Haulage firms must check each driver before a shift: who he is, how he is, and whether he is sober. Our customers want a friendly tabletop robot that takes this roll-call, with a touch-screen face, a moving head, two arms to gesture with, and its own drive on the desk.

1. Volume: 10,000 a year.
2. At rest, face forward and arms down, it fits within 350 mm wide, 190 mm deep and 360 mm high. It weighs no more than 3 kg.
3. The picture is at least 140 x 75 mm. A finger pressing the middle of the screen with 5 N must not tip the robot.
4. It recognises the driver by his face, and turns its own face to him: 35 degrees to each side, 15 degrees up and down.
5. It raises its hands above its shoulders, waves, and points at the alcohol tester. A hand reaches at least 80 mm beyond the front of the body. Each hand bears a 50 g accessory.
6. It crosses the desk at 0.15 m/s with head level and arms down, and never runs over an edge, in any pose or direction.
7. It runs 2.5 hours unplugged, and keeps working while it charges from our standard adaptor (15 V, 3 A, 5.5 x 2.1 mm plug).
8. The tester and the card reader share a hub, which plugs into a USB type A socket that gives 0.5 A.
9. Visitors will twist its head and arms and lift it by the head. That must not damage it.
10. One button stops all motion at once.
11. Use is indoors, at 10 to 35 °C.
12. We are a plastics moulder with an assembly hall. Assembly is by hand, with at most four sizes of screw on the line, and our sheet-metal presses end at 60 tonnes.

# The design

**What the desk and the visitor ask**

I budget 2.5 kg, of which about 0.74 kg is the head, because glass and display are heavy. Three cases set the structure: a head that looks fully down, two arms stretched forward with 50 g on each hand, and a visitor who lifts the whole robot (2.5 x 9.81 = 25 N) by its head.

**Reaching past its own belly**

The shoulders stand 120 mm above the desk, so a hanging arm must stay shorter than that. I take 52 mm to the elbow and 48 mm to the hand's tip, 100 mm in all.

An arm that only pitches, lifts and bends has its shoulder at y -13 mm. Stretched forward it ends at -113, only 27 mm beyond the belly's front at -86. To reach 80 mm it would have to be 153 mm long, and would drag on the desk. So I add a fourth axis: a 55 mm link that swings 85 degrees forward about a vertical axis in the chest. It brings the shoulder to y -76 and the hand to -176, 90 mm beyond the belly.

**Torque in the arms**

With 50 g on the hand, a stretched arm asks about 0.09 N m of its shoulder: 9.81 x (0.06 kg x 0.025 m + 0.05 x 0.06 + 0.05 x 0.10). The bus servo of 30 x 20 x 30 mm gives 0.33 N m rated and 0.9 at stall. The swing axis is vertical and lifts nothing. One servo size serves all ten limb and neck joints, with a higher ratio in the neck.

Lift and elbow servos are held on both sides, by horn and idler; swing and pitch servos only by the horn. The fork that carries the arm therefore runs in a 15 x 21 x 4 ball bearing in the link, and a pivot on top of the link runs in an acetal bush.

**A cable across 270 degrees**

The pitch joint turns from 70 degrees back to 200 forward. A loose loop of wire has no room in the link. I coil a flat flex, 3.3 x 0.15 mm and 207 mm long, like a clock spring between the 15 mm stem and a 21 mm cage of ribs. A keyed ring on the stem meets a block 4 degrees beyond each end of the range, so that a hand cannot overwind it.

**A head that can be grabbed**

Turning the whole robot on its wheels would spare the pan axis, but would also swing the arms away from the tester. I give the neck pan of 40 degrees each way and tilt of 20.

If the head stood on the pan servo's horn, every lift would pull on the servo. Instead a 6804 bearing in the shoulder frame carries the neck, and the horn's hexagon slides in the yoke with 0.6 mm of float. When the robot is lifted, a circlip's groove in the yoke takes the 25 N on about 28 mm², or 0.9 MPa; moist nylon with 30% glass stands about 100.

For tilt I take the head's mass 25 mm ahead of the axis and 69 mm above it. At 20 degrees down that gives 7.3 N x 47 mm = 0.34 N m, against 0.41 rated. There is no counter-spring. A steel bracket holds horn and idler, and a steel key on the horn's hexagon carries the torque. Hard stops stand at 44 degrees of pan and 22 of tilt.

The computer sits behind the display. In the body, the flat cables of display and camera would have to cross both neck joints. Now one round 3 mm harness crosses both, and the tilt servo's bus crosses the pan joint.

**Standing on four points**

Two driven 42 mm wheels stand at y -20. With one castor behind them the robot would nod forward, because head down and arms forward bring the centre of mass to about y -28. A rigid front castor would make it rock on an uneven desk and unload the wheels. So the front castor, at y -48, slides 0.6 mm each way against a spring: 0.58 N/mm x 10.5 mm = 6 N.

Those 6 N hold the rear castor down while the centre of mass is less than 7 mm ahead of the axle (6 x 28 / 24.5). Head down with arms forward is 8 mm ahead, just past that limit, and 50 g on each hand takes it further. There the front castor meets its stop and takes the rest of the load.

Rated torque gives 2 x 0.07 / 0.021 = 6.7 N of drive. Braking at 1.5 m/s² needs 3.8 N.

**Seeing the edge in time**

Seven infrared sensors look down round the base. The foremost leads the front castor by 16 mm. From 0.2 m/s at 1.5 m/s² the robot would stop in 13.3 mm and leave only 2.7 mm for the controller's delay. So its top speed is 0.15 m/s, which takes 7.5 mm. Astern the lead is only 9 mm, so there, and in any pose other than head level or up with arms down, it runs at 0.08 m/s and brakes at 0.7 m/s², which takes 4.6 mm.

**Moulds, strip and screws**

At 10,000 a year every plastic piece earns a mould. Covers are ABS: 3 mm thick on the shells of head and body, 2 mm on deck and collar, 1.5 mm on the arms. Base, bezel, carrier and forks are PC-ABS. The frames and the yoke, which hold bearings and servos, are 30% glass-filled nylon. Moulding asks for draft: 0.7 degrees on low ribs and posts, 0.55 on tall ribs and in bores, 1.5 on skins at their seams. Arm covers come in left and right cavities; the fork and the ball's caps serve both sides, turned round.

Bracket, key and battery strap are DC01 steel. A 1.5 mm sheet needs about 0.45 kN per mm of cut, so 60 tonnes shear over a metre of edge. The bracket, the largest steel blank, has under half a metre with its holes. Three screw sizes suffice: 2.2 and 2.9 mm thread-forming, and M2 into the servos.

**Power and heat**

A 7.4 V, 4.4 Ah pack holds 33 Wh; at an estimated mean of 12 W it lasts 2.7 hours. While the adaptor is plugged in it feeds the computer past the battery, so that the charge can finish. The processor's 3 W go through a pad into an aluminium plate of 126 x 36 mm, and the head's back has nine vents.

**Putting it together and opening it**

The base takes wheels, castors, sensors, battery and motion board. The chest frame follows with its three servos, then the arms, the shoulder frame and the shells. Yoke, bearing and deck are joined at the bench and lowered onto the pan servo's horn. Tilt servo, bracket and collar follow; the face goes on the bracket, and the head shell closes it. With the rear shell off, a finger reaches all plugs on the motion board except those of wheels and edge sensors. The battery lies under that board, which must come out first.

**Check against the brief**

- Size: met, at 304 wide with the arms 16 degrees out, 165 deep and 322 high; 173 deep with the head fully down. Mass: met, at 2.5 kg.
- Picture: met, at 154 x 86. The 5 N press: missed. I estimate that at about 3 N the wheels lose their load and the robot slides or tips back, because the footprint is short for so high a screen. The press acts 235 mm up, so moving the rear castor back by all 25 mm of depth left would add only (24.5 - 6) x 25 / 235 = 2 N, and leave the wheels no grip at 5 N. Instead that castor must yield on a spring under a press and let the robot down on rubber feet behind it; how far back they stand has to be worked out, within those 25 mm.
- Head angles: met, 40 and 20 degrees. Face recognition: to be tested.
- Raised hands: met, with the arms lifted outward to clear the head: at 150 degrees of pitch and 45 of lift the tip stands about 100 x cos 30 x cos 45 = 61 mm above the shoulder, less 2 mm for the elbow's offset, where lift and elbow wave it. Pointing: met, as a level arm sweeps from straight ahead to straight out. Reach and 50 g: met, 90 mm and 0.09 N m.
- Speed: met, at 0.15 m/s: the wheels turn at 7 rad/s, and the motor's stall figures give 7.4 x 0.9 / 0.2 = 33 when idle and without losses, so half of that would do. Edges: to be tested, because the stopping distances leave 8.5 mm ahead and 4.4 mm astern for the controller's delay, and about 5 mm at full speed for a wheel that nears an edge at a shallow angle, measured to the middle of its tyre.
- Run time: 2.7 hours on an estimated load, to be tested. Adaptor: met, as its 45 W cover the charger's 2 A x 8.4 V = 17 W and the 5 V rail's 15 W, with converter losses. USB: the panel has an opening for the socket, but the socket shares 3 A at 5 V with head, chest and loudspeaker, so its 0.5 A is to be tested at full load.
- Lifting by the head: the neck's groove holds the static load; the tilt servo's shaft, which carries it too, and jerks are to be tested. Twisting: pan, tilt and pitch have stops, and the elbow's covers meet 4 degrees behind straight and at 100 degrees of bend, 20 past its limit; whether its cable reaches that far is to be tested. Swing and lift have only set limits and slip clutches, and the lift's cable pulls tight at about 170 degrees, so this need is missed. Both must get hard stops, the lift's well before 170 degrees. Where they go has to be worked out: a slot for the swing's stop would cut into the 2.2 mm plate that holds the link's pivot, and a lug on the ball that meets the fork's bridge would be an undercut in the arm's mould.
- Stop button: it cuts the motors in hardware, but there are no brakes. Whether gear friction stops and holds head, arms and wheels at once is to be tested. It sits flush in the belly's front, 30 mm above the desk, because on the back the visitor would not see it.
- 10 to 35 °C: to be tested at both ends. Screw sizes and presses: met.

Some pinches remain. The gap under the chin closes from 16 to 4 mm, and further with the head turned, and the head rests on a finger there with about 10 N. A stalled elbow would press with 0.9 / 0.048 = 19 N at the hand's tip, and any arm joint presses harder on a finger caught close to its axis. So the controller caps all arm joints at 0.2 N m, which leaves 4 N at the tip and is still twice what the shoulder needs, and raises the head again as soon as it meets a finger; how lightly it notices one is to be tested.

The model that follows has neither the yielding castor with its feet nor the hard stops of swing and lift yet, and I release it only with both.

design.py (build123d, millimetres) builds the pieces and their assembly, and ends with product, the parts list, where each made piece names the folder of its shop programs. Its other words: bodies: what moves as one, the first standing still; joins: how the copies of a body hold; joints: a tree, each at 0 in the pose drawn; stops: copies that meet at the end of a range; rolls: how it runs on the floor; springs: their two ends; cables: drawn only; order: each copy with the way it comes from, and how far; show: about six seconds of the product at work; along: threaded on before the wire is fixed; yearly: how many are made in a year; spec: the ratings, loads, sizes and flows of such a product; drives: what moves each axis; tools: tool points with their payload. Part 1 of 4:

FILE: design.py
"""Tabletop roll-call robot: a touch-screen head on two axes, two arms of four axes and two hidden wheels."""

import math
from functools import cache

from build123d import *


TILT, PITCH, LIFT, ELBOW = 14, -14, 16, 44

# Moulding
DRAFT, LEAST_DRAFT, LEAN = 0.7, 0.55, 1.5  # on ribs and bosses; in bores and on tall ribs; on skins at their seam
SHELL, ARM_WALL, PLATE, RIB = 3, 1.5, 2, 1.2  # walls
FIT, GAP, TIGHT, CRUSH = 0.1, 0.6, 0.04, 0.08  # in pockets; between moving covers; in light press fits; in firm ones
LEAD_IN = 0.4  # at the mouths of sockets and seats
GATE_SINK = 0.6  # room for what is left of a gate
PEG_D, PEG_L, POST_D = 2, 3, 4.3  # locating pegs and their posts

# Thread-forming screws: thread, length, pilot, clearance hole, boss, well for the head
SMALL = dict(d=2.2, length=6.5, pilot=1.7, clear=2.6, boss=4.4, well=4.7)
LARGE = dict(d=2.9, length=9.5, pilot=2.3, clear=3.4, boss=5.8, well=6.2)
M2, M2_L, M2_CLEAR = 2, 6, 2.3  # ISO 7045 screws into the servos
SINK, DRIVER_D = 1, 6  # of heads in thick plates; holes for the screwdriver

# Bus servo: its axis is z, the horn looks to +z and the tail to -x
SERVO_HEAD, SERVO_TAIL, SERVO_W, SERVO_D, SERVO_R = 10, 20, 20, 24, 3
HORN_D, HORN_FLATS, HORN_FACE, HORN_PITCH, HORN_GRIP = 12, 10.4, 15, 7, 2.4  # the horn is a hexagon, the idler round
SERVO_MOUNTS = [(-16, -6), (-16, 6)]
FLANK_MOUNTS, FLANK_DEEP = [(x, z) for x in (-9, 5) for z in (-7, 7)], 5  # tapped holes in each flank
SERVO_PLUG, PLUG_SIZE = (-14, -6.5), (6, 3.6)  # x and z of the bus socket in each flank; the plug lies flush in it
RATINGS = {"Servo": (0.33, 0.9), "Neck servo": (0.41, 1.1), "Gear motor": (0.07, 0.2)}  # rated and stall torque, N m

# Axes; ranges in degrees from the upright pose with hanging arms, speeds in degrees or mm a second
PAN_RANGE, TILT_RANGE, SWING_RANGE, PITCH_RANGE, LIFT_RANGE, ELBOW_RANGE = (-40, 40), (-20, 20), (-5, 85), (-70, 200), (-3, 100), (0, 80)
NECK_SPEED, ARM_SPEED, DRIVE_SPEED = 120, 200, 150
OVERRUN, TILT_OVERRUN = 4, 2  # from the end of a range to its hard stop
SWING_X, SWING_Y, SHOULDER_Z = 51, -22, 120
LINK_L, PITCH_OFFSET = 55, 9  # the ball's centre from the swing axis, outward and rearward
ARM_L, ARM_OFFSET = 52, 4  # the elbow from the ball's centre, downward and outward
NECK_Y = 5
TILT_Y, TILT_Z = -5, 162  # ahead of the pan axis, so that the chin clears the deck
FACE_Y, FACE_Z = -49, 69  # the middle of the face from the tilt axis
WHEEL_X, WHEEL_Y, WHEEL_D = 53, -20, 42

# Shoulder link; rows: x, front, rear, bottom, top, fullness in front and behind
LINK = [(-19, -2, 9, -6, 5, 0.6, 0.7), (-17, -8.5, 18, -13, 12, 0.66, 0.78), (-12, -14.7, 21.5, -19.5, 18, 0.68, 0.8), (-6, -18, 22, -23, 19, 0.64, 0.78),
        (0, -19, 22, -24.3, 19, 0.62, 0.76), (10, -17.5, 22, -21, 18, 0.64, 0.76),
        (19, -12.5, 22, -15.5, 16, 0.66, 0.7), (27, -3.5, 21.6, -12.6, 13, 0.62, 0.62)]
LINK_TOP, LINK_END = 11.6, 25.5
LINK_SEAT = -21.5  # the swing horn's face
LINK_FOOT = LINK_SEAT - HORN_GRIP
PIVOT_D, PIVOT_H, BUSH_D, BUSH_FLANGE = 8, 3.4, 11, 0.8
LINK_SCREW, LINK_LUG, LINK_CABLE, LINK_CABLE_HOLE = (15.5, -6.2), (3, 25.2), (-9.5, 11), (7.5, 11)
PITCH_SERVO_X = -0.5
STEM_D, STEM_BEARING_D, STEM_BEARING_W, STEM_BEARING_X = 15, 21, 4, 20  # bearing 6702
STEM_WINDOW, STEM_WEB = 6.6, 4.4  # the bus is laid in here, with its plug on; what carries the horn's screws
STOP_BORE, STOP_D, STOP_W, STOP_LUG_R, STOP_LUG_ANGLE = 14.7, 17.5, 2.3, 11, 30  # the ring that stops the pitch
STOP_FLANGE, STOP_FLANGE_D, FINGER_W, FINGER_R = 0.8, 20.2, 5, 1  # its flange beside the coil; its fingers in the stem's windows, and their round edges
# The bus crosses the pitch as a flat flex, 3.3 x 0.15 with three tracks of 70 um rolled copper, coiled like a clock spring:
# its 207 mm wind onto the stem as the arm goes forward, and out toward the cage as it goes back
FLEX_T, FLEX_TRACK, COIL_TURNS, CAGE_D, CAGE_RIBS = 0.15, 0.9, 3.5, 21, {1: (-7.5, 7.5), -1: (-7.5, -2.5, 2.5, 7.5)}

# Ball, fork and upper arm; rows: depth below the ball's centre, front, rear, inner side, outer side, fullness
BALL_R, BAND, CAP_D = 24.5, 13.5, 39.2
BRIDGE_R, FORK_H, FORK_Y, COLLAR_D, BRIDGE_NOTCH = 28.3, 11, 17.5, 20, 3.5
CAP_PEG_X, CAP_PEG_D, CAP_TAPE = 8.3, 2.5, (21.4, 12.4, 0.5)  # the tape: outside, bore, thickness
UPPER_ARM = [(5, -13, 13, -10, 20, 0.58), (7.5, -17, 17, -13, 24.3, 0.58), (13, -20, 20, -16, 26.3, 0.59), (22, -22, 22, -18.5, 27, 0.6),
             (36, -23, 23, -19.5, 27.5, 0.6), (74, -23, 23, -19.5, 27.5, 0.6)]
PANEL_W, GROOVE_W, GROOVE_DEEP = 17, 1, 0.35  # the panel lines on the ball's band
ARM_PORT, ARM_PORT_Z = 1.5, -13  # the pin hole below the ball, outside
ARM_SCREWS, ARM_PEG = [(-8, -26.5), (8, -26.5)], (0, 17)  # y, z
CRADLE_FOOT, CRADLE_RIBS, CRADLE_OPEN = -22, (7.5, -17.5), -14  # z of the foot of the lift servo's two walls, of their ribs and of the bus's way
CHEEK_R, BARREL_R, BARREL_W, HUB_D = 18, 18.5, 32, 15.2
ARM_SECTOR, HAND_SECTOR = (-88, 38), (138, 268)  # where each ends round the elbow, from the top toward the front

# Forearm; rows: depth below the elbow, half width, front, rear, fullness
HAND = [(-3, 23.5, -23, 23, 0.6), (14, 23.4, -24, 24, 0.6), (27, 22, -23.5, 23.5, 0.6), (38, 17.8, -18.8, 18.8, 0.59),
        (45, 11, -11.5, 11.5, 0.57), (48, 3.5, -3.5, 3.5, 0.56)]
HAND_SCREWS, HAND_PEG = [(-8.5, 13.6), (8.5, 13.6)], (10, -33)  # x, z
LENS_Z, LENS_ANGLE, LENS_L, LENS_W = -26, 50, 26, 18
LENS_BACK, LENS_WALL, TAB_W, TAB_Y = 14.5, 1.2, 8, 12.4
HAND_BOARD, THIN_BOARD, BOARD = (16, 18.4), 1, 1.6
HAND_PLUGS = {"arm": (0, -2.8), "foils": (0, 4.4)}  # on the board's back
HAND_FOIL = (11, -42, -27.5)  # width, from z to z; a finger on the wall over it adds 1.7 pF

# Body and deck; rows: z, half width, front, rear, fullness in front and behind
BODY = [(2.5, 72, -66, 59, 0.68, 0.68), (7, 83, -77, 70, 0.68, 0.68), (15, 90, -83, 76, 0.67, 0.67), (27, 92.5, -86, 79, 0.65, 0.65),
        (38, 92.5, -85, 79, 0.64, 0.64), (52, 91, -80, 77, 0.63, 0.63), (67, 88, -74, 74, 0.63, 0.62), (81, 84.5, -67, 70, 0.65, 0.6),
        (95, 80.5, -60, 66, 0.68, 0.57), (110, 77.5, -53, 61, 0.71, 0.53), (135, 75.5, -44, 52, 0.74, 0.45)]
DECK = [(132.2, 75.7, -45, 53, 0.74, 0.45), (135, 75, -43.5, 52.5, 0.74, 0.42), (138, 70.5, -38, 50.5, 0.71, 0.38), (141, 58, -22, 48.5, 0.6, 0.38),
        (144, 49, -9, 46.5, 0.56, 0.42), (147, 43, 3, 44.5, 0.54, 0.46), (149, 33, 20, 41, 0.56, 0.54)]
SEAM_Y, BODY_TOP, LIP_H = 3, 132, 2  # the seam
SCOOP, SCOOP_R, SCOOP_BLEND = (52, -68, 110), 31, 8
WINDOW = [(41, 134), (33.5, 127.5), (31, 117), (36, 105), (50, 99), (66, 100), (80, 104.5), (100, 110)]  # x, z of the edge round a link
DOME_Y, DOME_Z, DOME_D = -46.5, 118, 12
DOME_PANEL_W, DOME_PANEL_Z, DOME_PANEL_DEEP = 22, 116, 0.8  # the seam round the dome's panel
FACETS, FACET_ANGLE, FACET_R, FACET_AT = 6, 40, 30, 4.7  # lenses inside the dome, round a middle one
RING_Y, RING_Z, RING_D, RING_BORE, RING_SLOPE = -67.5, 80, 16, 12, 26
SLOT_Z, SLOT_PITCH, SLOT_W, SLOT_H = 64, 2.1, 1, 4.5
BELLY_MIC, BELLY_MIC_Y, BELLY_PORT = (56, 29), -63, (1.2, 4)
MIC_D, MIC_H = 6, 2.2

# Inside the body
BASE, BASE_Z = (75.3, -69.3, 62.3, 0.68), 3.5  # half width, front, rear, fullness; underside
BASE_TOP, SKIRT_H, SKIRT_END = BASE_Z + SHELL, 18, 30
FRONT_CASTOR_Y, REAR_CASTOR_Y = -48, 46  # both stand on the table, the front one on a spring
CASTOR_TRAVEL = 0.6  # of the front one, up and down: the wheels keep their load on an uneven table
SPRING_WIRE, SPRING_D, SPRING_COILS, SPRING_FREE, SPRING_L = 0.8, 12, 5, 22.5, 12
GUIDE_PITCH, GUIDE_Z, GUIDE_EAR, GUIDE_SINK = 44, 14, 8, 0.8  # the guide's screws, their bosses' tops, its ears and their sockets
SKID, SKID_D, SKID_Z = (50, 44), 6, 1  # two feet just off the table catch a sideways press on the screen
CASTOR_BALL, CASTOR_CUP, CASTOR_UP, CASTOR_OUT, CASTOR_RIM = 12, 18, 9.5, 6.5, 22
CASTOR_PITCH, CASTOR_LUG_W, CASTOR_LUG_T = 29, 6.5, 1.2
NOSE_SENSOR, SIDE_SENSORS, EDGE_SENSOR = (0, -64, 0), [(53.5, -49, 41), (69, 7, 90), (24, 55, 0)], (10.2, 5.8, 7)
MOTOR_X, MOTOR_D, MOTOR_FLATS, GEARBOX_L, MOTOR_L, AXLE_D, AXLE_FLAT = 50, 20, 15, 18, 49, 4, 3.5
WHEEL_W, RIM_D, CLAMP_X, CLAMP_PITCH, CLAMP_W, CLAMP_SLIT = 10, 36, 41, 29, 10, 0.2
BATTERY, BATTERY_Y, BATTERY_Z, PAD = (70, 37, 37), 15.5, 9, 2
STRAP_X, STRAP_Y, STRAP_W, STEEL = 44, 21, 10, 1.5
STRAP_Z = BATTERY_Z + BATTERY[2] + 0.7 * PAD
BOARD_W, BOARD_FRONT, BOARD_REAR, BOARD_CORNER, BOARD_Z = 104, -12, 68, (19, 12), 54
BOARD_POSTS, BOARD_REST = [(41, 47)], (43, 7.5)
PORT_PANEL, PORT_PANEL_Y, PORT_PANEL_Z = (62, 18), 70.5, 61
JACK_X, JACK_Z, JACK_HOLE = -20, 62.1, 10  # takes a 5.5 x 2.1 plug
USB_X, USB_Z, USB_HOLE = 18, 59.2, (15, 7.5)  # USB type A
BUTTON_Y, BUTTON_Z, BUTTON_D, BUTTON_L, NUT_FLATS, NUT_T = -84.2, 30, 8, 8, 10, 2  # flush in the belly's front; thread M8 x 0.75
FRAME_W, FRAME_FRONT, FRAME_REAR, FRAME_Z, FRAME_T = 128, -44, 28, 71.5, 3
FRAME_FEET, FRAME_POSTS, POST_Z = [(31, -37), (57, 19)], [(12.5, -26), (36, 20)], 112
FRAME_WAY, TOWER_D = (26, 6), 7.6
TOP_FRAME, TOP_FRAME_Z, TOP_FRAME_TOP = (66, -35, 45, 0.78, 0.38), 132.8, 135
FRONT_SCREWS = [(25, FRAME_FRONT, 78), (23, -35, 122)]  # where the front shell's bosses end
REAR_SCREWS, REAR_BOSS_L = [(52, 49, 18), (14, 45, 122)], 8.5  # where the rear shell's wells end
CHEST_BOARD, CHEST_BOARD_Y, CHEST_BOARD_Z, CHEST_SCREW = (22, 54), -40, 100, (6, 99)
SPEAKER_Y, SPEAKER_Z, SPEAKER_W, SPEAKER_PITCH, SPEAKER_FLANGE, GRILLE_PITCH = 50, 93, 40, 33, 0.8, 4.4
BELLY_FOIL, FOIL = (44, 40, 58), 0.15  # width, from z to z; thickness

# Neck
NECK_D, COLLAR_Z, COLLAR_TOP = 65, 137.8, 176
HOOD_R, HOOD_Y, NECK_GAP = 37.6, 6, 1  # the collar's back is a ball about the tilt axis, from y on; the head passes it at this gap
DECK_FLOOR = TOP_FRAME_TOP + PLATE
NECK_BORE, NECK_BEARING_D, NECK_BEARING_W = 20, 32, 7  # bearing 6804
NECK_PLAY, NECK_SHOULDER_D = 0.03, 29  # its outer ring lies between a ledge of the shoulder frame and the deck
CLIP_D, CLIP_T, CLIP_GROOVE, CLIP_W, CLIP_LUG = 19, 1.2, 1.3, 2.6, 4  # circlip DIN 471 20 x 1.2 under its inner ring
HORN_FLOAT = 0.6  # the pan horn's hexagon slides in the yoke, and takes no thrust
DECK_SCREWS = [(s * 23.5, y) for y in (-12, 10) for s in (1, -1)]  # from the pan axis
NECK_WAY_R, NECK_WAY_W, NECK_WAY_ANGLE = 23, 5.5, 48
PAN_STOP_R, PAN_STOP_W, PAN_STOP_ANGLE, PAN_LUG = 18.5, 2.4, 41, (6, 3)  # an arc on the deck and two lugs on the yoke
YOKE_Z, YOKE_PLATE, YOKE_TOP, COLLAR_POST_X, COLLAR_POST_Z = TILT_Z - SERVO_TAIL, (-24, 13), 171, 24.5, 150
TILT_STOP, TILT_STOP_AT = (2.4, 7, 10), 10.2  # four posts on the yoke: thickness, depth, height over the tilt axis; how far from it
COLLAR_WINDOW, COLLAR_WINDOW_Y = (38, 58), 15  # width and diameter; its rear edge
KEY_D, KEY_W, KEY_T, KEY_SCREWS = 18, 9, 2, (16, 22)  # the plate on the tilt horn's hexagon; its screws from the axis
BRACKET_Y, BRACKET_Z, BRACKET_R, BRACKET_KNEE = -21, (31, 55), 7, (-8, 25)  # from the tilt axis
BRACKET_SCREWS, BRACKET_X = [(8, 37), (8, 49)], HORN_FACE + FIT / 2

# Head, from the middle of the face; rows: y, half width, bottom, top, fullness, slant of the section
BEZEL = [(0, 101.5, -64, 71.5, 0.72, 0), (3, 104, -68.5, 73.5, 0.72, 0.01), (9, 105.8, -72.5, 75.3, 0.73, 0.05),
         (18, 106.7, -75, 76.4, 0.73, 0.1), (28, 107.2, -75.8, 77, 0.73, 0.16)]
SKULL = [(28, 107.2, -77, 77, 0.73, 0.16), (43, 105.5, -75.5, 75.6, 0.72, 0.13), (59, 100, -71.5, 71.5, 0.7, 0.1),
         (76, 88, -62, 62, 0.68, 0.06), (92, 65, -45, 45, 0.64, 0.02),
         (102, 34, -23, 23, 0.6, 0), (105, 10, -7, 7, 0.56, 0)]
GLASS, GLASS_T, GLASS_GAP = (98.8, -60.8, 68.6, 0.71), 2, 1.1
SCREEN = (154.2, 85.9)
SCREEN_Z, CAMERA_Z, CAMERA_D = 4.5, 59, 6
BAR_X, BAR_W, BAR_H = 85.5, 2.4, 42
DISPLAY, DISPLAY_Z, CAMERA = (163, 97, 5), 2, 8.5
BOND, LEDGE, WINDOW_MARGIN = 0.2, 1.1, 0.5  # the tape behind the glass; the bezel's ledge before the display; its window beyond the active area
DISPLAY_PAD = (5, 80, 3)  # soft urethane foam, 20 kPa: two press the display's frame on the ledge with 16 N
ANTENNA, ANTENNA_AT = (26, 10, 0.3), (-22, 57)
GLASS_SEAT = GLASS_T + BOND
DISPLAY_Y = GLASS_SEAT + LEDGE
FACE_FLOOR, DISPLAY_BACK = GLASS_SEAT + PLATE, DISPLAY_Y + DISPLAY[2]
CARRIER, CARRIER_Y, CARRIER_T = (97, -58, 65, 0.72), 10.5, 2.5
CARRIER_SCREWS, HEAD_SCREWS, HEAD_SCREW_Y = [(40, 56.5), (40, -51), (92, 4.5)], [(68, 36), (68, -30)], 31
CPU_BOARD, CPU_Y, CPU_Z, CPU_HOLES = (104, 56), 17, 20, (96, 48)
MODULE, SPREADER, SPREADER_X, THERMAL_PAD = (36, 36, 3), (126, 36, 2), 58.5, (30, 30, 2)
LIGHT_BOARD, LIGHT_HOLES, LIGHT_Y = (10, 50), 43, 17
NECK_OPENING, VENTS = NECK_D + 2 * NECK_GAP, (9, 7, 2.2, 20)  # vents: count, pitch, width, height
CHIN_Y, CHIN_Z, CHIN_CUT = 38, (-73, -71.2), (51, 68)  # the bezel's tongue in the neck opening: its tips; y and diameter of its edge
CHEEK_Y, CHEEK_H, CHEEK_CORNERS, CHEEK_IN, CHEEK_OUT = (10, 80), 110, (9, 45), 0.7, 2.5
CHEEK_MIC_X, CHEEK_MIC_Y, CHEEK_PORT = 102.4, 45, 1.2
CHEEK_PEG_X, CHEEK_PEG_Z, CHEEK_PEG_D, CHEEK_TAPE = 97.5, 28, 4, (22, 40)
# Ear; rows: z, inner edge, outer edge, front, rear, fullness
EAR = [(56, 20, 83, 40.5, 61, 0.6), (68, 29, 81, 41.3, 60, 0.6), (76, 38, 78, 42.5, 58.5, 0.6), (83, 48, 74.5, 44.5, 56, 0.58),
       (88, 55.5, 70, 46, 52.5, 0.56), (90.5, 61, 65.5, 47.8, 49.8, 0.56)]
EAR_DISH = [(37, 68), (44, 75), (52, 81), (60, 83.5), (66, 81), (71.5, 73), (75, 59)]  # x, z of the arch round its floor
EAR_DISH_Y, EAR_DISH_FLARE = 46.5, 1.8
EAR_PEG, EAR_PEG_SIZE, EAR_SQUEEZE = (60, 52.5), (14, 5), 0.6
HEAD_FOIL = (56, 46, 72)  # width, from y to y


# Plugs on the boards, in each board's own coordinates
PLUG_H, POWER_PLUG_H = 7.5, 19  # mated
LEAD_D, BUS_D, BATTERY_LEAD_D, HARNESS_D, FLAT_CABLE, TERMINAL_GAP = 0.8, 1.1, 2.3, 3, 0.3, 0.7
# Only the wheels' and edge sensors' plugs lie under the chest frame; a finger reaches all others with the rear shell off
MOTION_PLUGS = {"battery": (-45, 35), "thermistor": (-47.7, 44), "left arm": (31, 44), "right arm": (-31, 44),
                "swing servos": (31, 35), "neck servos": (-31, 35), "left wheel": (15.5, -7.5), "right wheel": (-15.5, -7.5),
                "left edges": (48, 0), "right edges": (-48, 0), "head": (10, 32.5), "chest": (47, 35.5), "speaker": (37, 55)}
CPU_PLUGS = {"body": (0, -23.5), "display": (24, -23.5), "touch": (-24, -23.5), "camera": (-12, 23.5), "left light": (-39, 24), "right light": (39, 24),
             "left microphone": (-29, 24), "right microphone": (29, 24), "foil": (6, 24), "antenna": (16, 24)}
BATTERY_PINS, MIC_PINS = (-2.5, 2.5), {"left": (0, -1), "right": (2, 1)}
CHEST_PLUGS = {"body": (0, 11), "belly": (0, -10)}  # on the back and on the front
CUT = Mode.SUBTRACT
X, Y, Z = Vector(1, 0, 0), Vector(0, 1, 0), Vector(0, 0, 1)
LOW = Align.CENTER, Align.CENTER, Align.MIN
HIGH = Align.CENTER, Align.CENTER, Align.MAX
DOWN = Plane(origin=(0, 0, 0), x_dir=(-1, 0, 0), z_dir=(0, 0, -1))
DOWN_ACROSS = Plane(origin=(0, 0, 0), x_dir=(0, 1, 0), z_dir=(0, 0, -1))
UP_ACROSS = Plane(origin=(0, 0, 0), x_dir=(0, 1, 0), z_dir=(0, 0, 1))
REARWARD = Plane(origin=(0, 0, 0), x_dir=(-1, 0, 0), z_dir=(0, 1, 0))


def tan(degrees):
    return math.tan(math.radians(degrees))


def pairs(points):
    """Each point and its twin on the other side of the robot."""
    return [(s * p[0], *p[1:]) for p in points for s in (1, -1)]


def ring(row, mid=None, side=0, lean=0):
    """A rounded outline of four curves; row: s, u0, u1, v0, v1, fullness toward u0 and u1 (0.55 is an ellipse), slant. With side, the half beyond v = mid."""
    s, u0, u1, v0, v1, k0, k1, slant = row
    u, v, edges = (u0 + u1) / 2, (v0 + v1) / 2 if mid is None else mid, []
    at = lambda a, b: (a, b, s + slant * b)
    for n, (a, b, k) in enumerate([(u1, v1, k1), (u0, v1, k0), (u0, v0, k0), (u1, v0, k1)]):
        poles = [at(a, v), at(a - math.copysign(lean * k * (b - v), a - u), v + k * (b - v)), at(u + k * (a - u), b), at(u, b)]
        if side * (b - v) >= 0:
            edges.append(Edge.make_bezier(*(poles[::-1] if n % 2 else poles)))
    return Wire(edges + [Edge.make_line(edges[-1] @ 1, edges[0] @ 0)] if side else edges)


def centred(rows):
    """Rows of a form that is alike on both sides, from s, half width, v0, v1, fullness and slant."""
    return [(r[0], -r[1], r[1], r[2], r[3], r[4], r[4], r[5] if len(r) > 5 else 0) for r in rows]


def fore_and_aft(rows):
    """Rows for UP_ACROSS, from z, half width, front, rear and the fullness of each."""
    return [(z, front, rear, -half, half, k0, k1, 0) for z, half, front, rear, k0, k1 in rows]


def sections(rows, inset, count):
    """Evenly spaced rows on smooth curves through the given ones, moved inward by inset, each with the slope of its skin."""
    rows = [(*r[:6], r[6] if len(r) > 6 else r[5], r[7] if len(r) > 7 else 0) for r in rows]
    steps = [math.hypot(b[0] - a[0], max(abs(q - p) for p, q in zip(a[1:5], b[1:5]))) for a, b in zip(rows, rows[1:])]
    rates = [[(q - p) / h for p, q in zip(a, b)] for a, b, h in zip(rows, rows[1:], steps)]
    slopes = [rates[0], *([2 * p * q / (p + q) if p * q > 0 else 0 for p, q in zip(a, b)] for a, b in zip(rates, rates[1:])), rates[-1]]
    even, out = [], []
    for i in range(count):
        run, k = i * sum(steps) / (count - 1), 0
        while k < len(steps) - 1 and run > steps[k]:
            run, k = run - steps[k], k + 1
        t, h = run / steps[k], steps[k]
        even.append([(1 + 2 * t) * (1 - t) ** 2 * a + t * (1 - t) ** 2 * h * p + t * t * (3 - 2 * t) * b + t * t * (t - 1) * h * q
                     for a, b, p, q in zip(rows[k], rows[k + 1], slopes[k], slopes[k + 1])])
    for i, r in enumerate(even):
        a, b, ways = even[max(i - 1, 0)], even[min(i + 1, count - 1)], (-1, 1, -1, 1)
        angles = [math.atan2(way * (b[j] - a[j]), b[0] - a[0]) for j, way in enumerate(ways, 1)]
        mean = sum(angles) / 4
        moves = [inset * min((1 - math.sin(mean) * math.sin(angle)) / math.cos(angle), 1.5) for angle in angles]
        out.append(([r[0] + inset * math.sin(mean), *(e - way * m for e, way, m in zip(r[1:5], ways, moves)), *r[5:]], mean))
    return out


def hull(rows, inset=0, side=0, mid=None, at=Plane.XY, count=10, past=(0, 0)):
    """A smooth solid through rows. side: the half beyond mid, drafted from there; inset: the room inside, which reaches past the seam and past open ends."""
    laid = sections(rows, inset, count)
    laid[0][0][0] -= past[0] * bool(inset)
    laid[-1][0][0] += past[1] * bool(inset)
    seam = mid - 0.3 * side * bool(inset) if side else mid
    return Solid.make_loft([at * ring(row, seam, side, abs(side) * tan(LEAN) / max(math.cos(slope), 0.25)) for row, slope in laid])


def plate(outline, s0, s1, grow=0, at=Plane.XY):
    """A straight prism from s0 to s1 on a rounded outline: half width, v0, v1, fullness."""
    half, v0, v1, k = outline
    return Solid.extrude(at * Face(ring((s0, -half - grow, half + grow, v0 - grow, v1 + grow, k, k, 0))), at.z_dir * (s1 - s0))


def peg(a, b, d, draft=DRAFT):
    """A round pin from a, where it is d across, to b; it grows by the draft on its way."""
    way = Vector(b) - Vector(a)
    plane = Plane(origin=a, z_dir=way)
    return Solid.make_cone(d / 2, d / 2 + way.length * tan(draft), way.length, plane) if draft else Solid.make_cylinder(d / 2, way.length, plane)


def hole(a, b, d):
    return peg(a, b, d, 0)


def led_in(pin, tip, size):
    return pin.chamfer(size, None, [min(pin.edges().filter_by(GeomType.CIRCLE), key=lambda edge: (edge.arc_center - Vector(tip)).length)])


def dowel(a, b, d):
    """A straight peg with a lead-in at b."""
    return led_in(hole(a, b, d), b, 0.3)


def rib(xs, ys, zs, way="+Z", r=0, draft=DRAFT):
    """A block within three ranges that grows by the draft along way; r rounds the edges that run that way."""
    spans, n = [sorted(xs), sorted(ys), sorted(zs)], "XYZ".index(way[1])
    ends, wires = spans[n] if way[0] == "+" else spans[n][::-1], []
    for end, grow in zip(ends, (0, abs(ends[1] - ends[0]) * tan(draft))):
        (u0, u1), (v0, v1) = spans[(n + 1) % 3], spans[(n + 2) % 3]
        corners = [(end, u0 - grow, v0 - grow), (end, u1 + grow, v0 - grow), (end, u1 + grow, v1 + grow), (end, u0 - grow, v1 + grow)]
        face = Face(Wire.make_polygon([c[-n:] + c[:-n] for c in corners]))
        wires.append((face.fillet_2d(r + grow, face.vertices()) if r else face).outer_wire())
    return Solid.make_loft(wires, ruled=True)


def block(xs, ys, zs):
    low = [min(span) for span in (xs, ys, zs)]
    return Solid.make_box(*(abs(b - a) for a, b in (xs, ys, zs)), Plane(origin=low))


def span(size, middle=0):
    return middle - size / 2, middle + size / 2


def ball(r, centre=(0, 0, 0), axis=(0, 1, 0), seam=(0, 0, -1)):
    return Solid.make_sphere(r, Plane(origin=centre, x_dir=seam, z_dir=axis))


def bullet(r, plane, length):
    """Half a ball on the plane, and a shank below it."""
    nose = Edge.make_three_point_arc((r, 0, 0), Vector(1, 0, 1).normalized() * r, (0, 0, r))
    shank = Wire.make_polygon([(0, 0, r), (0, 0, -length), (r, 0, -length), (r, 0, 0)], close=False)
    return plane * Solid.revolve(Face(Wire([nose, *shank.edges()])), 360, Axis.Z)


def toward(a, b, length):
    return Vector(a) + (Vector(b) - Vector(a)).normalized() * length


def pilot(a, b, screw):
    """A cored hole for a screw, which narrows from its mouth at a."""
    return peg(a, b, screw["pilot"] + 0.05, -LEAST_DRAFT)


def boss(a, b, screw):
    """A screw boss with its mouth at a, cored as deep as a pin bears."""
    return peg(a, b, screw["boss"], LEAST_DRAFT).cut(pilot(a, toward(a, b, 8 * screw["pilot"]), screw))


def peg_hole(a, b):
    """A socket for a locating peg, cored on beyond it."""
    return hole(a, toward(a, b, PEG_L), PEG_D).fuse(peg(toward(a, b, PEG_L), b, PEG_D, -LEAN))


def well(a, b, screw, wall):
    """The wall of a screw well whose floor seats at a."""
    return peg(a, b, screw["well"] + 2 * wall)


def well_bore(a, b, screw, floor):
    return peg(toward(a, b, floor), b, screw["well"]).fuse(hole(toward(a, b, -1), toward(a, b, floor + 1), screw["clear"]))


def tower_bore(x, y, foot, top, screw, d):
    """What hollows a tall post from below, and the pilot hole in its top."""
    neck = top - screw["length"]
    return peg((x, y, neck), (x, y, foot - 1), d - 3).fuse(pilot((x, y, top), (x, y, neck - 1), screw))


def horn_socket(plane, deep, play=FIT):
    """The room for a servo horn, from its face at the plane's origin to a lead-in at its mouth; two corners lie on the plane's x."""
    levels = (0, 0), (deep - LEAD_IN, 0), (deep + LEAD_IN, 3 * LEAD_IN)
    hexagons = [Wire.make_polygon([Vector((HORN_FLATS + play + more) / math.sqrt(3), 0, z).rotate(Axis.Z, angle) for angle in range(0, 360, 60)])
                for z, more in levels]
    return plane * Solid.make_loft(hexagons, ruled=True)


def servo_room(plane):
    """The pocket for a servo's case, drafted from its middle toward both flanks."""
    length, flank = (-SERVO_TAIL - FIT / 2, SERVO_HEAD + FIT / 2), SERVO_W / 2 + FIT
    case = rib((length[0] - 0.2, length[1] + 0.2), span(2 * flank), span(SERVO_D + 1), r=SERVO_R + 0.1, draft=0)
    halves = [rib(length, (0, s * (flank + 1)), span(SERVO_D + FIT), sign(-s) + "Y", draft=LEAST_DRAFT) for s in (1, -1)]
    return plane * (case & halves[0].fuse(halves[1]).clean())


def mirrored(part):
    with BuildPart() as twin:
        add(part)
        mirror(about=Plane.YZ, mode=Mode.REPLACE)
    return twin.part


def sign(side):
    return "+" if side > 0 else "-"


# Arms: drawn for the left arm, x outward

PITCH_SERVO = Plane(origin=(PITCH_SERVO_X, PITCH_OFFSET, 0), x_dir=(0, 1, 0), z_dir=(1, 0, 0))
LIFT_SERVO = Plane(origin=(0, 0, 0), x_dir=(0, 0, 1), z_dir=(0, -1, 0))
ELBOW_SERVO = Plane(origin=(0, 0, 0), x_dir=(0, 0, 1), z_dir=(1, 0, 0))
LENS = Plane(origin=(0, 0, LENS_Z), x_dir=(0, 1, 0), z_dir=Vector(0, 0, -1).rotate(Axis.Y, LENS_ANGLE)).offset(LENS_BACK)
STEM_END = PITCH_SERVO_X + HORN_FACE - LINK_L
STOP_X = STEM_END - HORN_GRIP  # the stem's tip, and the stop ring's inner face
FLANGE_X = STOP_X + STOP_W
COIL_X = FLANGE_X + STOP_FLANGE + LINK_L, STEM_BEARING_X - FIT / 2 - RIB  # the room for the flex, in the link


@cache
def link_skin(side, inset=0):
    ends = rib((LINK[0][0] + 0.05 + 1.05 * inset, LINK_END - inset), (-40, 40),
               (-side, LINK_TOP - inset if side > 0 else LINK_FOOT), sign(side) + "Z", draft=-DRAFT)
    return hull(LINK, inset, side, 0, Plane.YZ, 12) & ends


def pitch_stop():
    """The block under the link's roof that the stop ring's lug meets at both ends of the pitch."""
    free = PITCH_RANGE[1] - PITCH_RANGE[0] + 2 * OVERRUN + STOP_LUG_ANGLE
    stop = sector(span(360 - free), STOP_X + LINK_L - 0.2, FLANGE_X + LINK_L - 0.3).cut(hole((0, 0, 0), (LINK_END, 0, 0), STOP_D + GAP))
    return Pos(0, PITCH_OFFSET, 0) * stop


def link_half(side):
    """The top or the bottom of the shoulder link: it cradles the pitch servo and the stem's bearing, and cages the bus's coil."""
    way, far, (lug_x, lug_y) = sign(side) + "Z", 26 * side, LINK_LUG
    front, rear, seat = PITCH_OFFSET - SERVO_TAIL, PITCH_OFFSET + SERVO_HEAD, span(STEM_BEARING_W + FIT, STEM_BEARING_X + STEM_BEARING_W / 2)
    ribs = [rib(span(RIB, x), ys, (side / 2, far), way) for x in (-4, 7) for ys in ((-22, front + 5), (rear - 4, 24))]
    ribs.append(rib((-20, PITCH_SERVO_X - SERVO_D / 2 + 2), span(RIB, -3), (side / 2, far), way))
    # From the screw's boss to the servo's face: it holds the servo, and with it the arm, against a pull
    ribs.append(rib((PITCH_SERVO_X + SERVO_D / 2, LINK_SCREW[0] - SMALL["pilot"]), span(RIB, LINK_SCREW[1]), (side / 2, far), way))
    ribs.append(rib((seat[0] - RIB, 27), (PITCH_OFFSET - STEM_BEARING_D / 2 - RIB, 25), (0, far), way))
    ribs += [rib((COIL_X[0] + 0.3, seat[0] - 0.5), span(RIB - 0.2, PITCH_OFFSET + y), (side, far), way) for y in CAGE_RIBS[side]]
    if side > 0:
        ribs += [well((*LINK_SCREW, 0), (*LINK_SCREW, far), SMALL, RIB), pitch_stop()]
    else:
        ribs += [boss((*LINK_SCREW, 0), (*LINK_SCREW, far), SMALL), peg((0, 0, LINK_SEAT + PLATE), (0, 0, far), HUB_D)]
    with BuildPart() as link:
        add(link_skin(side))
        if side < 0:
            add(peg((0, 0, LINK_FOOT), (0, 0, LINK_SEAT + 1), HUB_D))  # gives the socket its full depth all round
        add(rib(span(SMALL["boss"], lug_x), (rear + 1, lug_y + 2.4), (0, ARM_WALL if side > 0 else -SMALL["length"]), way, 2, -DRAFT))
        add(link_skin(side, ARM_WALL).cut(*ribs), mode=CUT)
        add(servo_room(PITCH_SERVO), mode=CUT)
        add(hole((PITCH_SERVO_X - HORN_FACE - 0.4, PITCH_OFFSET, 0), (0, PITCH_OFFSET, 0), HORN_D + 1), mode=CUT)  # clears the idler
        add(hole((seat[0], PITCH_OFFSET, 0), (seat[1], PITCH_OFFSET, 0), STEM_BEARING_D + TIGHT), mode=CUT)
        add(hole((seat[0] - 2, PITCH_OFFSET, 0), (LINK_END + 1, PITCH_OFFSET, 0), STEM_BEARING_D - 2), mode=CUT)
        add(hole((FLANGE_X + LINK_L - 0.3, PITCH_OFFSET, 0), (COIL_X[1], PITCH_OFFSET, 0), CAGE_D), mode=CUT)
        if side > 0:
            tip = (0, 0, LINK_TOP + PIVOT_H)
            add(led_in(peg(tip, (0, 0, LINK_TOP - 1), PIVOT_D - 0.2, LEAST_DRAFT), tip, 2 * LEAD_IN))
            add(peg((0, 0, LINK_TOP + PIVOT_H - RIB), (0, 0, LINK_TOP - 2), PIVOT_D - 3.4), mode=CUT)
            add([well_bore((*LINK_SCREW, 0), (*LINK_SCREW, far), SMALL, ARM_WALL), hole((lug_x, lug_y, -1), (lug_x, lug_y, 3), SMALL["clear"])], mode=CUT)
        else:
            add(horn_socket(Plane(origin=(0, 0, LINK_SEAT), x_dir=(1, 0, 0), z_dir=(0, 0, -1)), HORN_GRIP), mode=CUT)
            add([hole((x, 0, LINK_SEAT - 1), (x, 0, LINK_SEAT + PLATE + 1), M2_CLEAR) for x in span(HORN_PITCH)], mode=CUT)
            add(pilot((lug_x, lug_y, 0), (lug_x, lug_y, -9), SMALL), mode=CUT)
            add(rib(*(span(size, at) for size, at in zip(LINK_CABLE_HOLE, LINK_CABLE)), (-10.5, far), way, 2), mode=CUT)  # passes the bus's plug
    return link.part


@cache
def make_left_link_top():
    return link_half(1)


@cache
def make_left_link_bottom():
    return link_half(-1)


def make_right_link_top():
    return mirrored(make_left_link_top())


def make_right_link_bottom():
    return mirrored(make_left_link_bottom())


def fork_room():
    """The room between the fork's arms, with the cable's way from the stem along the rear arm, and a notch in each rim of the bridge."""
    clear, way = BALL_R + GAP, FORK_H - 1.7
    between = ball(clear, axis=(1, 0, 0)) & rib((-30, 30), span(2 * (HORN_FACE + 0.04 - 30 * tan(LEAST_DRAFT))), span(2 * FORK_H + 1), "+X", draft=LEAST_DRAFT)
    channel = ball(BRIDGE_R - ARM_WALL, axis=(1, 0, 0)) & rib((-30, -12), (-2, HORN_FACE - 0.4), span(2 * way), "+X")
    grooves = [rib((-20, 14), (HORN_FACE - 3, HORN_FACE + 0.9), (s * (way - 2.7), s * (way - 0.3)), "+X", draft=LEAST_DRAFT) for s in (1, -1)]
    keys = [rib((-24, 6), (-HORN_FACE - 1, -HORN_FACE + 1), (s * (HORN_FLATS / 2 + 0.18), s * (HORN_FLATS / 2 + 2.5)), "-X", draft=LEAST_DRAFT)
            for s in (1, -1)]
    rim = -math.sqrt(clear ** 2 - FORK_H ** 2)
    notches = [hole((rim, 0, s * (way - 1)), (rim, 0, s * (FORK_H + 0.4)), BRIDGE_NOTCH) for s in (1, -1)]
    return between.cut(*keys).fuse(channel, *grooves, *notches)


def stem_bore():
    return peg((STEM_END + PLATE, 0, 0), (-20, 0, 0), STEM_D - 3.6)


def make_shoulder_fork():
    """Stem, bridge and two arms that take the lift servo's horn and idler."""
    seat, end, hub = STEM_BEARING_X - LINK_L, STOP_X, (STOP_BORE + CRUSH) / 2
    with BuildPart() as fork:
        with BuildSketch(Plane.XZ):
            Circle(FORK_H)
            Polygon((0, FORK_H), (-30, FORK_H - 0.5), (-30, 0.5 - FORK_H), (0, -FORK_H), align=None)
        extrude(amount=FORK_Y, both=True)
        add(ball(BRIDGE_R, axis=(1, 0, 0)), mode=Mode.INTERSECT)
        with BuildSketch():
            r, shoulder, collar = (STEM_D + TIGHT) / 2, seat + STEM_BEARING_W, LINK_END + 0.5 - LINK_L
            Polygon((end, 0), (-25, 0), (-25, COLLAR_D / 2), (collar, COLLAR_D / 2 - 0.1), (collar, r + 0.85),
                    (shoulder, r + 0.8), (shoulder, r + 0.02), (seat, r - 0.02),
                    (FLANGE_X + STOP_FLANGE, hub + 0.01), (end + 0.3, hub - 0.03), (end, hub - 0.3), align=None)
        revolve(axis=Axis.X)
        add([fork_room(), stem_bore()], mode=CUT)
        add(horn_socket(Plane(origin=(STEM_END, 0, 0), x_dir=(0, 1, 0), z_dir=(-1, 0, 0)), HORN_GRIP), mode=CUT)
        add([rib((end - 1, seat - LEAD_IN), span(STEM_WINDOW), (s * STEM_WEB / 2, s * 10), "-X") for s in (1, -1)], mode=CUT)  # for the bus
        add([hole((end, y, 0), (STEM_END + 3, y, 0), M2_CLEAR) for y in span(HORN_PITCH)], mode=CUT)
        with BuildSketch(Plane.XZ):
            with GridLocations(HORN_PITCH, 0, 2, 1):
                Circle(M2_CLEAR / 2)
            with GridLocations(2 * CAP_PEG_X, 0, 2, 1):
                Circle(CAP_PEG_D / 2)
        extrude(amount=FORK_Y + 1, both=True, mode=CUT)
    return fork.part


@cache
def make_left_pitch_stop_ring():
    """It hoops the stem's end, keyed in its windows, and its lug keeps the arm from overwinding its bus.

    Its fingers fill the windows under the coil; the flex comes out beside one, and its first turn is stuck down. The flange keeps it from the lug.
    """
    lug, keys = span(STOP_LUG_ANGLE, 180 + sum(PITCH_RANGE) / 2), HORN_FLATS + 2 * FIT + STOP_W
    with BuildPart() as stop:
        with BuildSketch(Plane.YZ.offset(STOP_X)):
            Circle(STOP_LUG_R)
        extrude(amount=STOP_W)
        add(sector(lug, STOP_X - 1, FLANGE_X + 1), mode=Mode.INTERSECT)
        for x, d, width in ((STOP_X, STOP_D, STOP_W), (FLANGE_X, STOP_FLANGE_D, STOP_FLANGE)):
            with BuildSketch(Plane.YZ.offset(x)):
                Circle(d / 2)
            extrude(amount=width)
        add(block((STOP_X, 0), (GATE_SINK - STOP_FLANGE_D / 2, -CAGE_D), span(CAGE_D)), mode=CUT)  # a flat for its gate
        with BuildSketch(Plane.YZ.offset(STOP_X)):
            Circle(STOP_BORE / 2)
            with GridLocations(0, keys, 1, 2):
                Rectangle(STEM_WINDOW, STOP_W, mode=CUT)
        extrude(amount=STOP_W + STOP_FLANGE, mode=CUT)
        with BuildSketch(Plane.YZ.offset(FLANGE_X + STOP_FLANGE)) as fingers:
            with GridLocations(0, keys, 1, 2):
                Rectangle(FINGER_W, STOP_W)
            Circle((STOP_BORE + FIT) / 2, mode=Mode.INTERSECT)
            fillet([corner for corner in fingers.vertices() if abs(corner.Y) > keys / 2 - FINGER_R], FINGER_R)
        extrude(amount=STEM_BEARING_X - LEAD_IN - FIT - COIL_X[0], taper=DRAFT)
    return stop.part


def make_right_pitch_stop_ring():
    return mirrored(make_left_pitch_stop_ring())


def cap_notch():
    return rib((-50, -CAP_PEG_X - POST_D / 2), (10, FORK_Y + 0.2), span(2 * FORK_H + 0.2), "-Y")


def make_ball_cap():
    """One side of the shoulder ball; it hides the fork's screws. Two pegs find the fork, and a ring rib sticks to its tape."""
    ends = lambda x: ((x, FORK_Y + CAP_TAPE[2], 0), (x, BALL_R, 0))
    posts = [peg(*ends(x), POST_D - 0.9) for x in span(2 * CAP_PEG_X)]
    posts.append(peg(*ends(0), 2 * CAP_PEG_X + RIB - 0.2).cut(peg(*ends(0), 2 * CAP_PEG_X - RIB + 0.2, -DRAFT)))
    with BuildPart() as cap:
        add(ball(BALL_R, axis=(0, 0, 1), seam=(0, -1, 0)) & peg((0, BAND + GAP, 0), (0, 30, 0), CAP_D, -LEAN))
        add(ball(BALL_R - ARM_WALL, axis=(0, 0, 1), seam=(0, -1, 0)).cut(*posts), mode=CUT)
        add(cap_notch(), mode=CUT)
        add([dowel((x, FORK_Y + 1, 0), (x, HORN_FACE + 0.1, 0), CAP_PEG_D - 2 * FIT) for x in span(2 * CAP_PEG_X)])
    return cap.part


@cache
def make_cap_tape():
    outside, bore, thickness = CAP_TAPE
    with BuildPart() as tape:
        with BuildSketch(Plane.XZ.offset(-FORK_Y)):
            Circle(outside / 2)
            Circle(bore / 2, mode=CUT)
            with GridLocations(2 * CAP_PEG_X, 0, 2, 1):
                Circle(CAP_PEG_D / 2 + 2 * FIT, mode=CUT)
        extrude(amount=-thickness)
    return tape.part


def sector(angles, x0, x1, inset=0, draft=0):
    """The wedge between two angles round the elbow's axis, from x0 to x1; it grows by the draft on its way."""
    first, last = angles
    spot = lambda angle, r: Vector(0, -r * math.sin(math.radians(angle)), r * math.cos(math.radians(angle)))
    wires = []
    for x, shift in ((x0, inset), (x1, inset - abs(x1 - x0) * tan(draft))):
        apex = Vector(x, 0, 0) + spot((first + last) / 2, shift / math.sin(math.radians(last - first) / 2))
        wires.append(Wire.make_polygon([apex, *(apex + spot(first + (last - first) * k / 3, 110) for k in range(4))]))
    return Solid.make_loft(wires, ruled=True)


@cache
def upper_arm_skin(side, inset=0):
    """The ball's band and the arm below it, before the elbow is cut."""
    band = ball(BALL_R - inset) & block((-0.3 * side * bool(inset), 40 * side), (-40, 40), (-40, 40))
    return band.fuse(hull(UPPER_ARM, inset, side, 0, DOWN_ACROSS, 12, (0, 2))).clean()


def cap_seats(side):
    seat = ball(BALL_R + GAP).fuse(hole((0, -40, 0), (0, 40, 0), CAP_D + 2 * GAP))
    return [seat & rib((-side, 40 * side), (s * (BAND - 0.2), s * 39), (-40, 40), sign(side) + "X", draft=-LEAST_DRAFT) for s in (1, -1)]


def elbow_room(side):
    return peg((ARM_OFFSET + side * (BARREL_W / 2 + GAP), 0, -ARM_L), (-side, 0, -ARM_L), 2 * (BARREL_R + GAP), LEAST_DRAFT)

def upper_arm_half(side):
    """The outer or the inner half: it cradles the lift servo, and its cheek holds the elbow servo's horn or idler."""
    way, far, elbow = sign(side) + "X", 32 * side, Pos(0, 0, -ARM_L)
    face = ARM_OFFSET + side * HORN_FACE
    mouth = face - side * HORN_GRIP
    kept = lambda inset, draft: elbow * sector(ARM_SECTOR, -side, far, inset, draft).fuse(peg((-side, 0, 0), (far, 0, 0), 2 * (CHEEK_R - inset) - 0.3, draft))
    hub = peg((mouth, 0, -ARM_L), (far, 0, -ARM_L), HUB_D - 0.2)
    tops = {-1: BALL_R, 1: BALL_R if side > 0 else CRADLE_OPEN}  # the bus sweeps the upper rear of the inner half, which stays free
    ribs = [rib((side / 2, far), (s * SERVO_D / 2, s * (SERVO_D / 2 + RIB)), (CRADLE_FOOT, top), way, draft=LEAST_DRAFT)
            .cut(hole((0, -BALL_R, 0), (0, BALL_R, 0), HORN_D + 2 * GAP)) for s, top in tops.items()]
    ribs += [rib((side * (SERVO_W / 2 - 1), far), (s * 8, s * (SERVO_D + RIB) / 2), span(RIB - 0.2, z), way, draft=LEAST_DRAFT)
             for s, top in tops.items() for z in CRADLE_RIBS if z < top]
    ribs += [rib((side / 2, far), span(RIB - 0.2), zs, way, draft=LEAST_DRAFT) for zs in ((SERVO_HEAD - 3, ARM_PEG[1]), (-SERVO_TAIL - 2, -SERVO_TAIL + 3))]
    ribs.append(peg((0, *ARM_PEG), (far, *ARM_PEG), POST_D - 0.3, LEAST_DRAFT))
    ribs += [boss((0, *at), (far, *at), SMALL) if side > 0 else well((0, *at), (far, *at), SMALL, RIB) for at in ARM_SCREWS]
    with BuildPart() as arm:
        add(upper_arm_skin(side) & kept(0, DRAFT))
        add((upper_arm_skin(side, ARM_WALL) & kept(ARM_WALL - 0.2, -DRAFT)).cut(*ribs, hub), mode=CUT)
        add(elbow_room(side).cut(hub), mode=CUT)
        add([*cap_seats(side), servo_room(LIFT_SERVO)], mode=CUT)
        roots = arm.edges().filter_by(lambda edge: (edge @ 0.5).Z > SERVO_HEAD and abs(abs((edge @ 0.5).Y) - SERVO_D / 2) < 2 * FIT)
        fillet(roots.filter_by(lambda edge: abs((edge @ 0.5).length - BALL_R + ARM_WALL) < FIT), ARM_WALL / 2)  # where the walls meet the band
        add(peg((mouth - side, 0, -ARM_L), (face + side * 6.6, 0, -ARM_L), HORN_FLATS - 1.7, -DRAFT), mode=CUT)
        if side > 0:
            add(horn_socket(Plane(origin=(face + FIT, 0, -ARM_L), x_dir=(0, 0, 1), z_dir=(-1, 0, 0)), HORN_GRIP + FIT, -TIGHT), mode=CUT)
            add(dowel((1, *ARM_PEG), (0.2 - PEG_L, *ARM_PEG), PEG_D - FIT))
            add(hole((SERVO_W, 0, ARM_PORT_Z), (far, 0, ARM_PORT_Z), ARM_PORT), mode=CUT)
        else:
            add([hole((face - FIT, 0, -ARM_L), (mouth + 1, 0, -ARM_L), HORN_D + FIT), peg_hole((0, *ARM_PEG), (-PEG_L - 6, *ARM_PEG))], mode=CUT)
            add([well_bore((0, *at), (far, *at), SMALL, ARM_WALL) for at in ARM_SCREWS], mode=CUT)
            lines = [block((1, -30), span(GROOVE_W, y), (5, 30)).cut(ball(BALL_R - GROOVE_DEEP)) for y in span(PANEL_W)]
            add(lines, mode=CUT)
    return arm.part


@cache
def make_left_upper_arm_outer():
    return upper_arm_half(1)


@cache
def make_left_upper_arm_inner():
    return upper_arm_half(-1)


def make_right_upper_arm_outer():
    return mirrored(make_left_upper_arm_outer())


def make_right_upper_arm_inner():
    return mirrored(make_left_upper_arm_inner())


@cache
def hand_skin(side, inset=0):
    return hull(centred(HAND), inset, side, 0, DOWN, 11)


def forearm_skin(side, inset=0):
    """The hand and a long barrel, before the room for the cheeks is cut."""
    barrel = hole((-26, 0, 0), (26, 0, 0), 2 * (BARREL_R - inset)) & block((-30, 30), (-0.3 * side * bool(inset), 30 * side), (-30, 30))
    return (hand_skin(side, inset) & sector(HAND_SECTOR, -30, 30, inset)).fuse(barrel).clean()


def cable_notch():
    """The cable's way into the barrel."""
    return rib(span(4.4), (1, -9), (14, 40), "+Y")


def cheek_rooms(side):
    ends = [rib((s * BARREL_W / 2, s * 40), (-side, 30 * side), (-30, 30), sign(side) + "Y", draft=-LEAST_DRAFT) for s in (1, -1)]
    return [hole((-45, 0, 0), (45, 0, 0), 2 * (CHEEK_R + GAP + FIT)) & end for end in ends]


def lens_outline(grow):
    """The oval of the hand's light, narrowing outward."""
    ovals = [Wire([Edge.make_ellipse(LENS_L / 2 + grow + more, LENS_W / 2 + grow + more, Plane(origin=(0, 0, z), x_dir=(0, 1, 0), z_dir=(0, 0, 1)))])
             for z, more in ((0, 0.1), (12, -0.2))]
    return Solid.make_loft(ovals, ruled=True)


def forearm_half(side):
    """The rear or the front half: the elbow servo lies in its barrel, the light in its tip."""
    way, far, end, stack = sign(side) + "Y", 28 * side, BARREL_W / 2, (-THIN_BOARD - FIT / 2, LENS_WALL + FIT / 2)
    on_peg = lambda y: (HAND_PEG[0], y, HAND_PEG[1])
    ribs = [rib((s * (end - RIB), s * (end + 0.4)), (0, far), (-CHEEK_R + 0.4, 22), way, draft=LEAST_DRAFT) for s in (1, -1)]
    ribs += [rib((s * 8, s * end), (side / 2, far), span(RIB - 0.2, z), way, draft=LEAST_DRAFT) for z in (8.6 - SERVO_R, -12) for s in (1, -1)]
    ribs += [rib(span(RIB - 0.2, x), (side / 2, far), (-SERVO_TAIL - 2, -SERVO_TAIL + 3), way, draft=LEAST_DRAFT) for x in (-3, 7)]
    ribs += [rib(span(RIB - 0.2, x), (side / 2, far), (SERVO_HEAD - 2.5, z - 1.5), way, draft=LEAST_DRAFT) for x, z in HAND_SCREWS]
    ribs += [boss((x, 0, z), (x, far, z), SMALL) if side > 0 else well((x, 0, z), (x, far, z), SMALL, RIB) for x, z in HAND_SCREWS]
    ribs.append(peg(on_peg(0), on_peg(far), POST_D - 0.3, LEAST_DRAFT))
    ribs.append(LENS * rib((side * (LENS_W / 2 + 0.5), far), span(TAB_W + 2 * RIB), (stack[0] - RIB, stack[1] + RIB), sign(side) + "X"))
    with BuildPart() as forearm:
        add(forearm_skin(side))
        add(forearm_skin(side, ARM_WALL).cut(*ribs), mode=CUT)
        add([*cheek_rooms(side), servo_room(ELBOW_SERVO), hole((-end - 1, 0, 0), (end + 1, 0, 0), HUB_D + 2 * GAP)], mode=CUT)
        add([LENS * lens_outline(FIT), LENS * block(span(2 * (TAB_Y + FIT)), span(TAB_W + FIT), stack)], mode=CUT)
        if side > 0:
            add(dowel(on_peg(1), on_peg(0.2 - PEG_L), PEG_D - FIT))
        else:
            add(peg_hole(on_peg(0), on_peg(-PEG_L - 8)), mode=CUT)
            add([well_bore((x, 0, z), (x, far, z), SMALL, ARM_WALL) for x, z in HAND_SCREWS], mode=CUT)
            add(cable_notch(), mode=CUT)
    return forearm.part


@cache
def make_left_forearm_rear():
    return forearm_half(1)


@cache
def make_left_forearm_front():
    return forearm_half(-1)


def make_right_forearm_rear():
    return mirrored(make_left_forearm_rear())


def make_right_forearm_front():
    return mirrored(make_left_forearm_front())


def lens_skin(inset=0):
    return LENS.location.inverse() * hull(centred(HAND), inset, 0, 0, DOWN, 11)


def make_hand_lens():
    with BuildPart() as lens:
        add(lens_outline(0) & lens_skin())
        Box(2 * (TAB_Y - GATE_SINK), TAB_W, LENS_WALL, align=LOW)
        add(Pos(0, 0, -0.5) * lens_outline(-LENS_WALL) & lens_skin(LENS_WALL), mode=CUT)
    return lens.part


@cache
def make_hand_touch_foil():
    """An electrode inside each half of the hand."""
    with BuildPart() as foil:
        add(block(span(HAND_FOIL[0]), (5, 30), HAND_FOIL[1:]) & hand_skin(1, ARM_WALL + 0.02))
        add(hand_skin(1, ARM_WALL + 0.02 + FOIL), mode=CUT)
    return foil.part


def make_hand_light_board():
    with BuildPart() as board:
        with BuildSketch():
            Rectangle(*HAND_BOARD[::-1])
            Rectangle(2 * TAB_Y, TAB_W)
        extrude(amount=THIN_BOARD)
    return board.part


def make_pivot_bush():
    with BuildPart() as bush:
        Cylinder(BUSH_D / 2 + 1.5, BUSH_FLANGE, align=HIGH)
        Cylinder((BUSH_D + CRUSH) / 2, TOP_FRAME_TOP - TOP_FRAME_Z, align=LOW)
        Cylinder(PIVOT_D / 2, 10, mode=CUT)
        chamfer(bush.edges().group_by(Axis.Z)[-1].sort_by(SortBy.RADIUS)[-1], 0.3)
        chamfer(bush.edges().group_by(Axis.Z)[0].sort_by(SortBy.RADIUS)[0], 0.3)
    return bush.part


# Body: drawn where it stands

SWING_SERVOS = [Plane(origin=(x, SWING_Y, FRAME_Z + SERVO_D / 2), x_dir=(0, -1, 0), z_dir=(0, 0, 1)) for x in (SWING_X, -SWING_X)]
PAN_SERVO = Plane(origin=(0, NECK_Y, FRAME_Z + SERVO_D / 2), x_dir=(0, -1, 0), z_dir=(0, 0, 1))
RING_FACE = Plane(origin=(0, RING_Y, RING_Z), x_dir=(1, 0, 0), z_dir=Vector(0, -1, 0).rotate(Axis.X, -RING_SLOPE))
RING_END, BRIDGE_DEEP, BRIDGE_W = RING_Y + 11, 3.2, 1.5
AXLE_Z = WHEEL_D / 2
CLAMP_Z = AXLE_Z + 2
CLAMP_SCREWS = [(CLAMP_X, y) for y in span(CLAMP_PITCH, WHEEL_Y)]
SPEAKER_SCREWS = pairs([(SPEAKER_PITCH / 2, z) for z in span(SPEAKER_PITCH, SPEAKER_Z)])


def body_rows(side):
    return centred([(*row[:4], row[4 + (side > 0)]) for row in BODY])


@cache
def body_skin(side, inset=0):
    return hull(body_rows(side), inset, side, SEAM_Y, count=14, past=(0, 1))


def scoops(more=0):
    return [ball(SCOOP_R + more, at, (0, 0, 1), (0, -1, 0)) for at in pairs([SCOOP])]


def seam_lip(outer, inner, y0, y1):
    """The step that runs up both sides of the body's seam, between two depths under the skin."""
    lines = [[Vector(row[2], y0, row[0]) for row, _ in sections(body_rows(1), inset, 14)[2:]] for inset in (outer, inner)]
    strip = Face(Wire([Edge.make_spline(lines[0]), Edge.make_line(lines[0][-1], lines[1][-1]),
                       Edge.make_spline(lines[1][::-1]), Edge.make_line(lines[1][0], lines[0][0])]))
    lip = Solid.extrude(strip, (0, y1 - y0, 0))
    return [lip, lip.mirror(Plane.YZ)]


def link_windows():
    """The notches in which the shoulder links swing; they widen toward the front."""
    wires = []
    for y, grow in ((SEAM_Y + 2, 0), (-75, (SEAM_Y + 77) * tan(LEAST_DRAFT))):
        edge = [Vector(x - grow * (x < 50), y, z + grow * ((z > SHOULDER_Z) - (z < SCOOP[2] + 1))) for x, z in WINDOW]
        corner = Vector(edge[-1].X, y, edge[0].Z)
        wires.append(Wire([Edge.make_spline(edge), Edge.make_line(edge[-1], corner), Edge.make_line(corner, edge[0])]))
    window = Solid.make_loft(wires, ruled=True)
    return [window, window.mirror(Plane.YZ)]


def body_ends():
    """Above the shells lies the deck; the base closes the opening below, which has a notch for its gate."""
    opening = plate(BASE, 0, 10, 0.3).fuse(block(span(10), (BASE[1] - 0.3 - GATE_SINK, 0), (0, 10))).clean()
    return [block((-100, 100), (-100, 100), (BODY_TOP, BODY_TOP + 10)), opening]


def ring_tube(more=0):
    a, b = (0, RING_END, RING_Z), (0, RING_Y - 8, RING_Z)
    return peg(a, b, RING_D - 0.3 + more).cut(peg(a, b, RING_BORE + 0.3 - more, -DRAFT))


def ring_slot():
    return ring_tube() & RING_FACE * block((-20, 20), (-20, 20), (-BRIDGE_DEEP, 20))


def dome_dish():
    return peg((0, DOME_Y, DOME_Z), (0, DOME_Y - 9, DOME_Z), DOME_D + 1.4, 25)
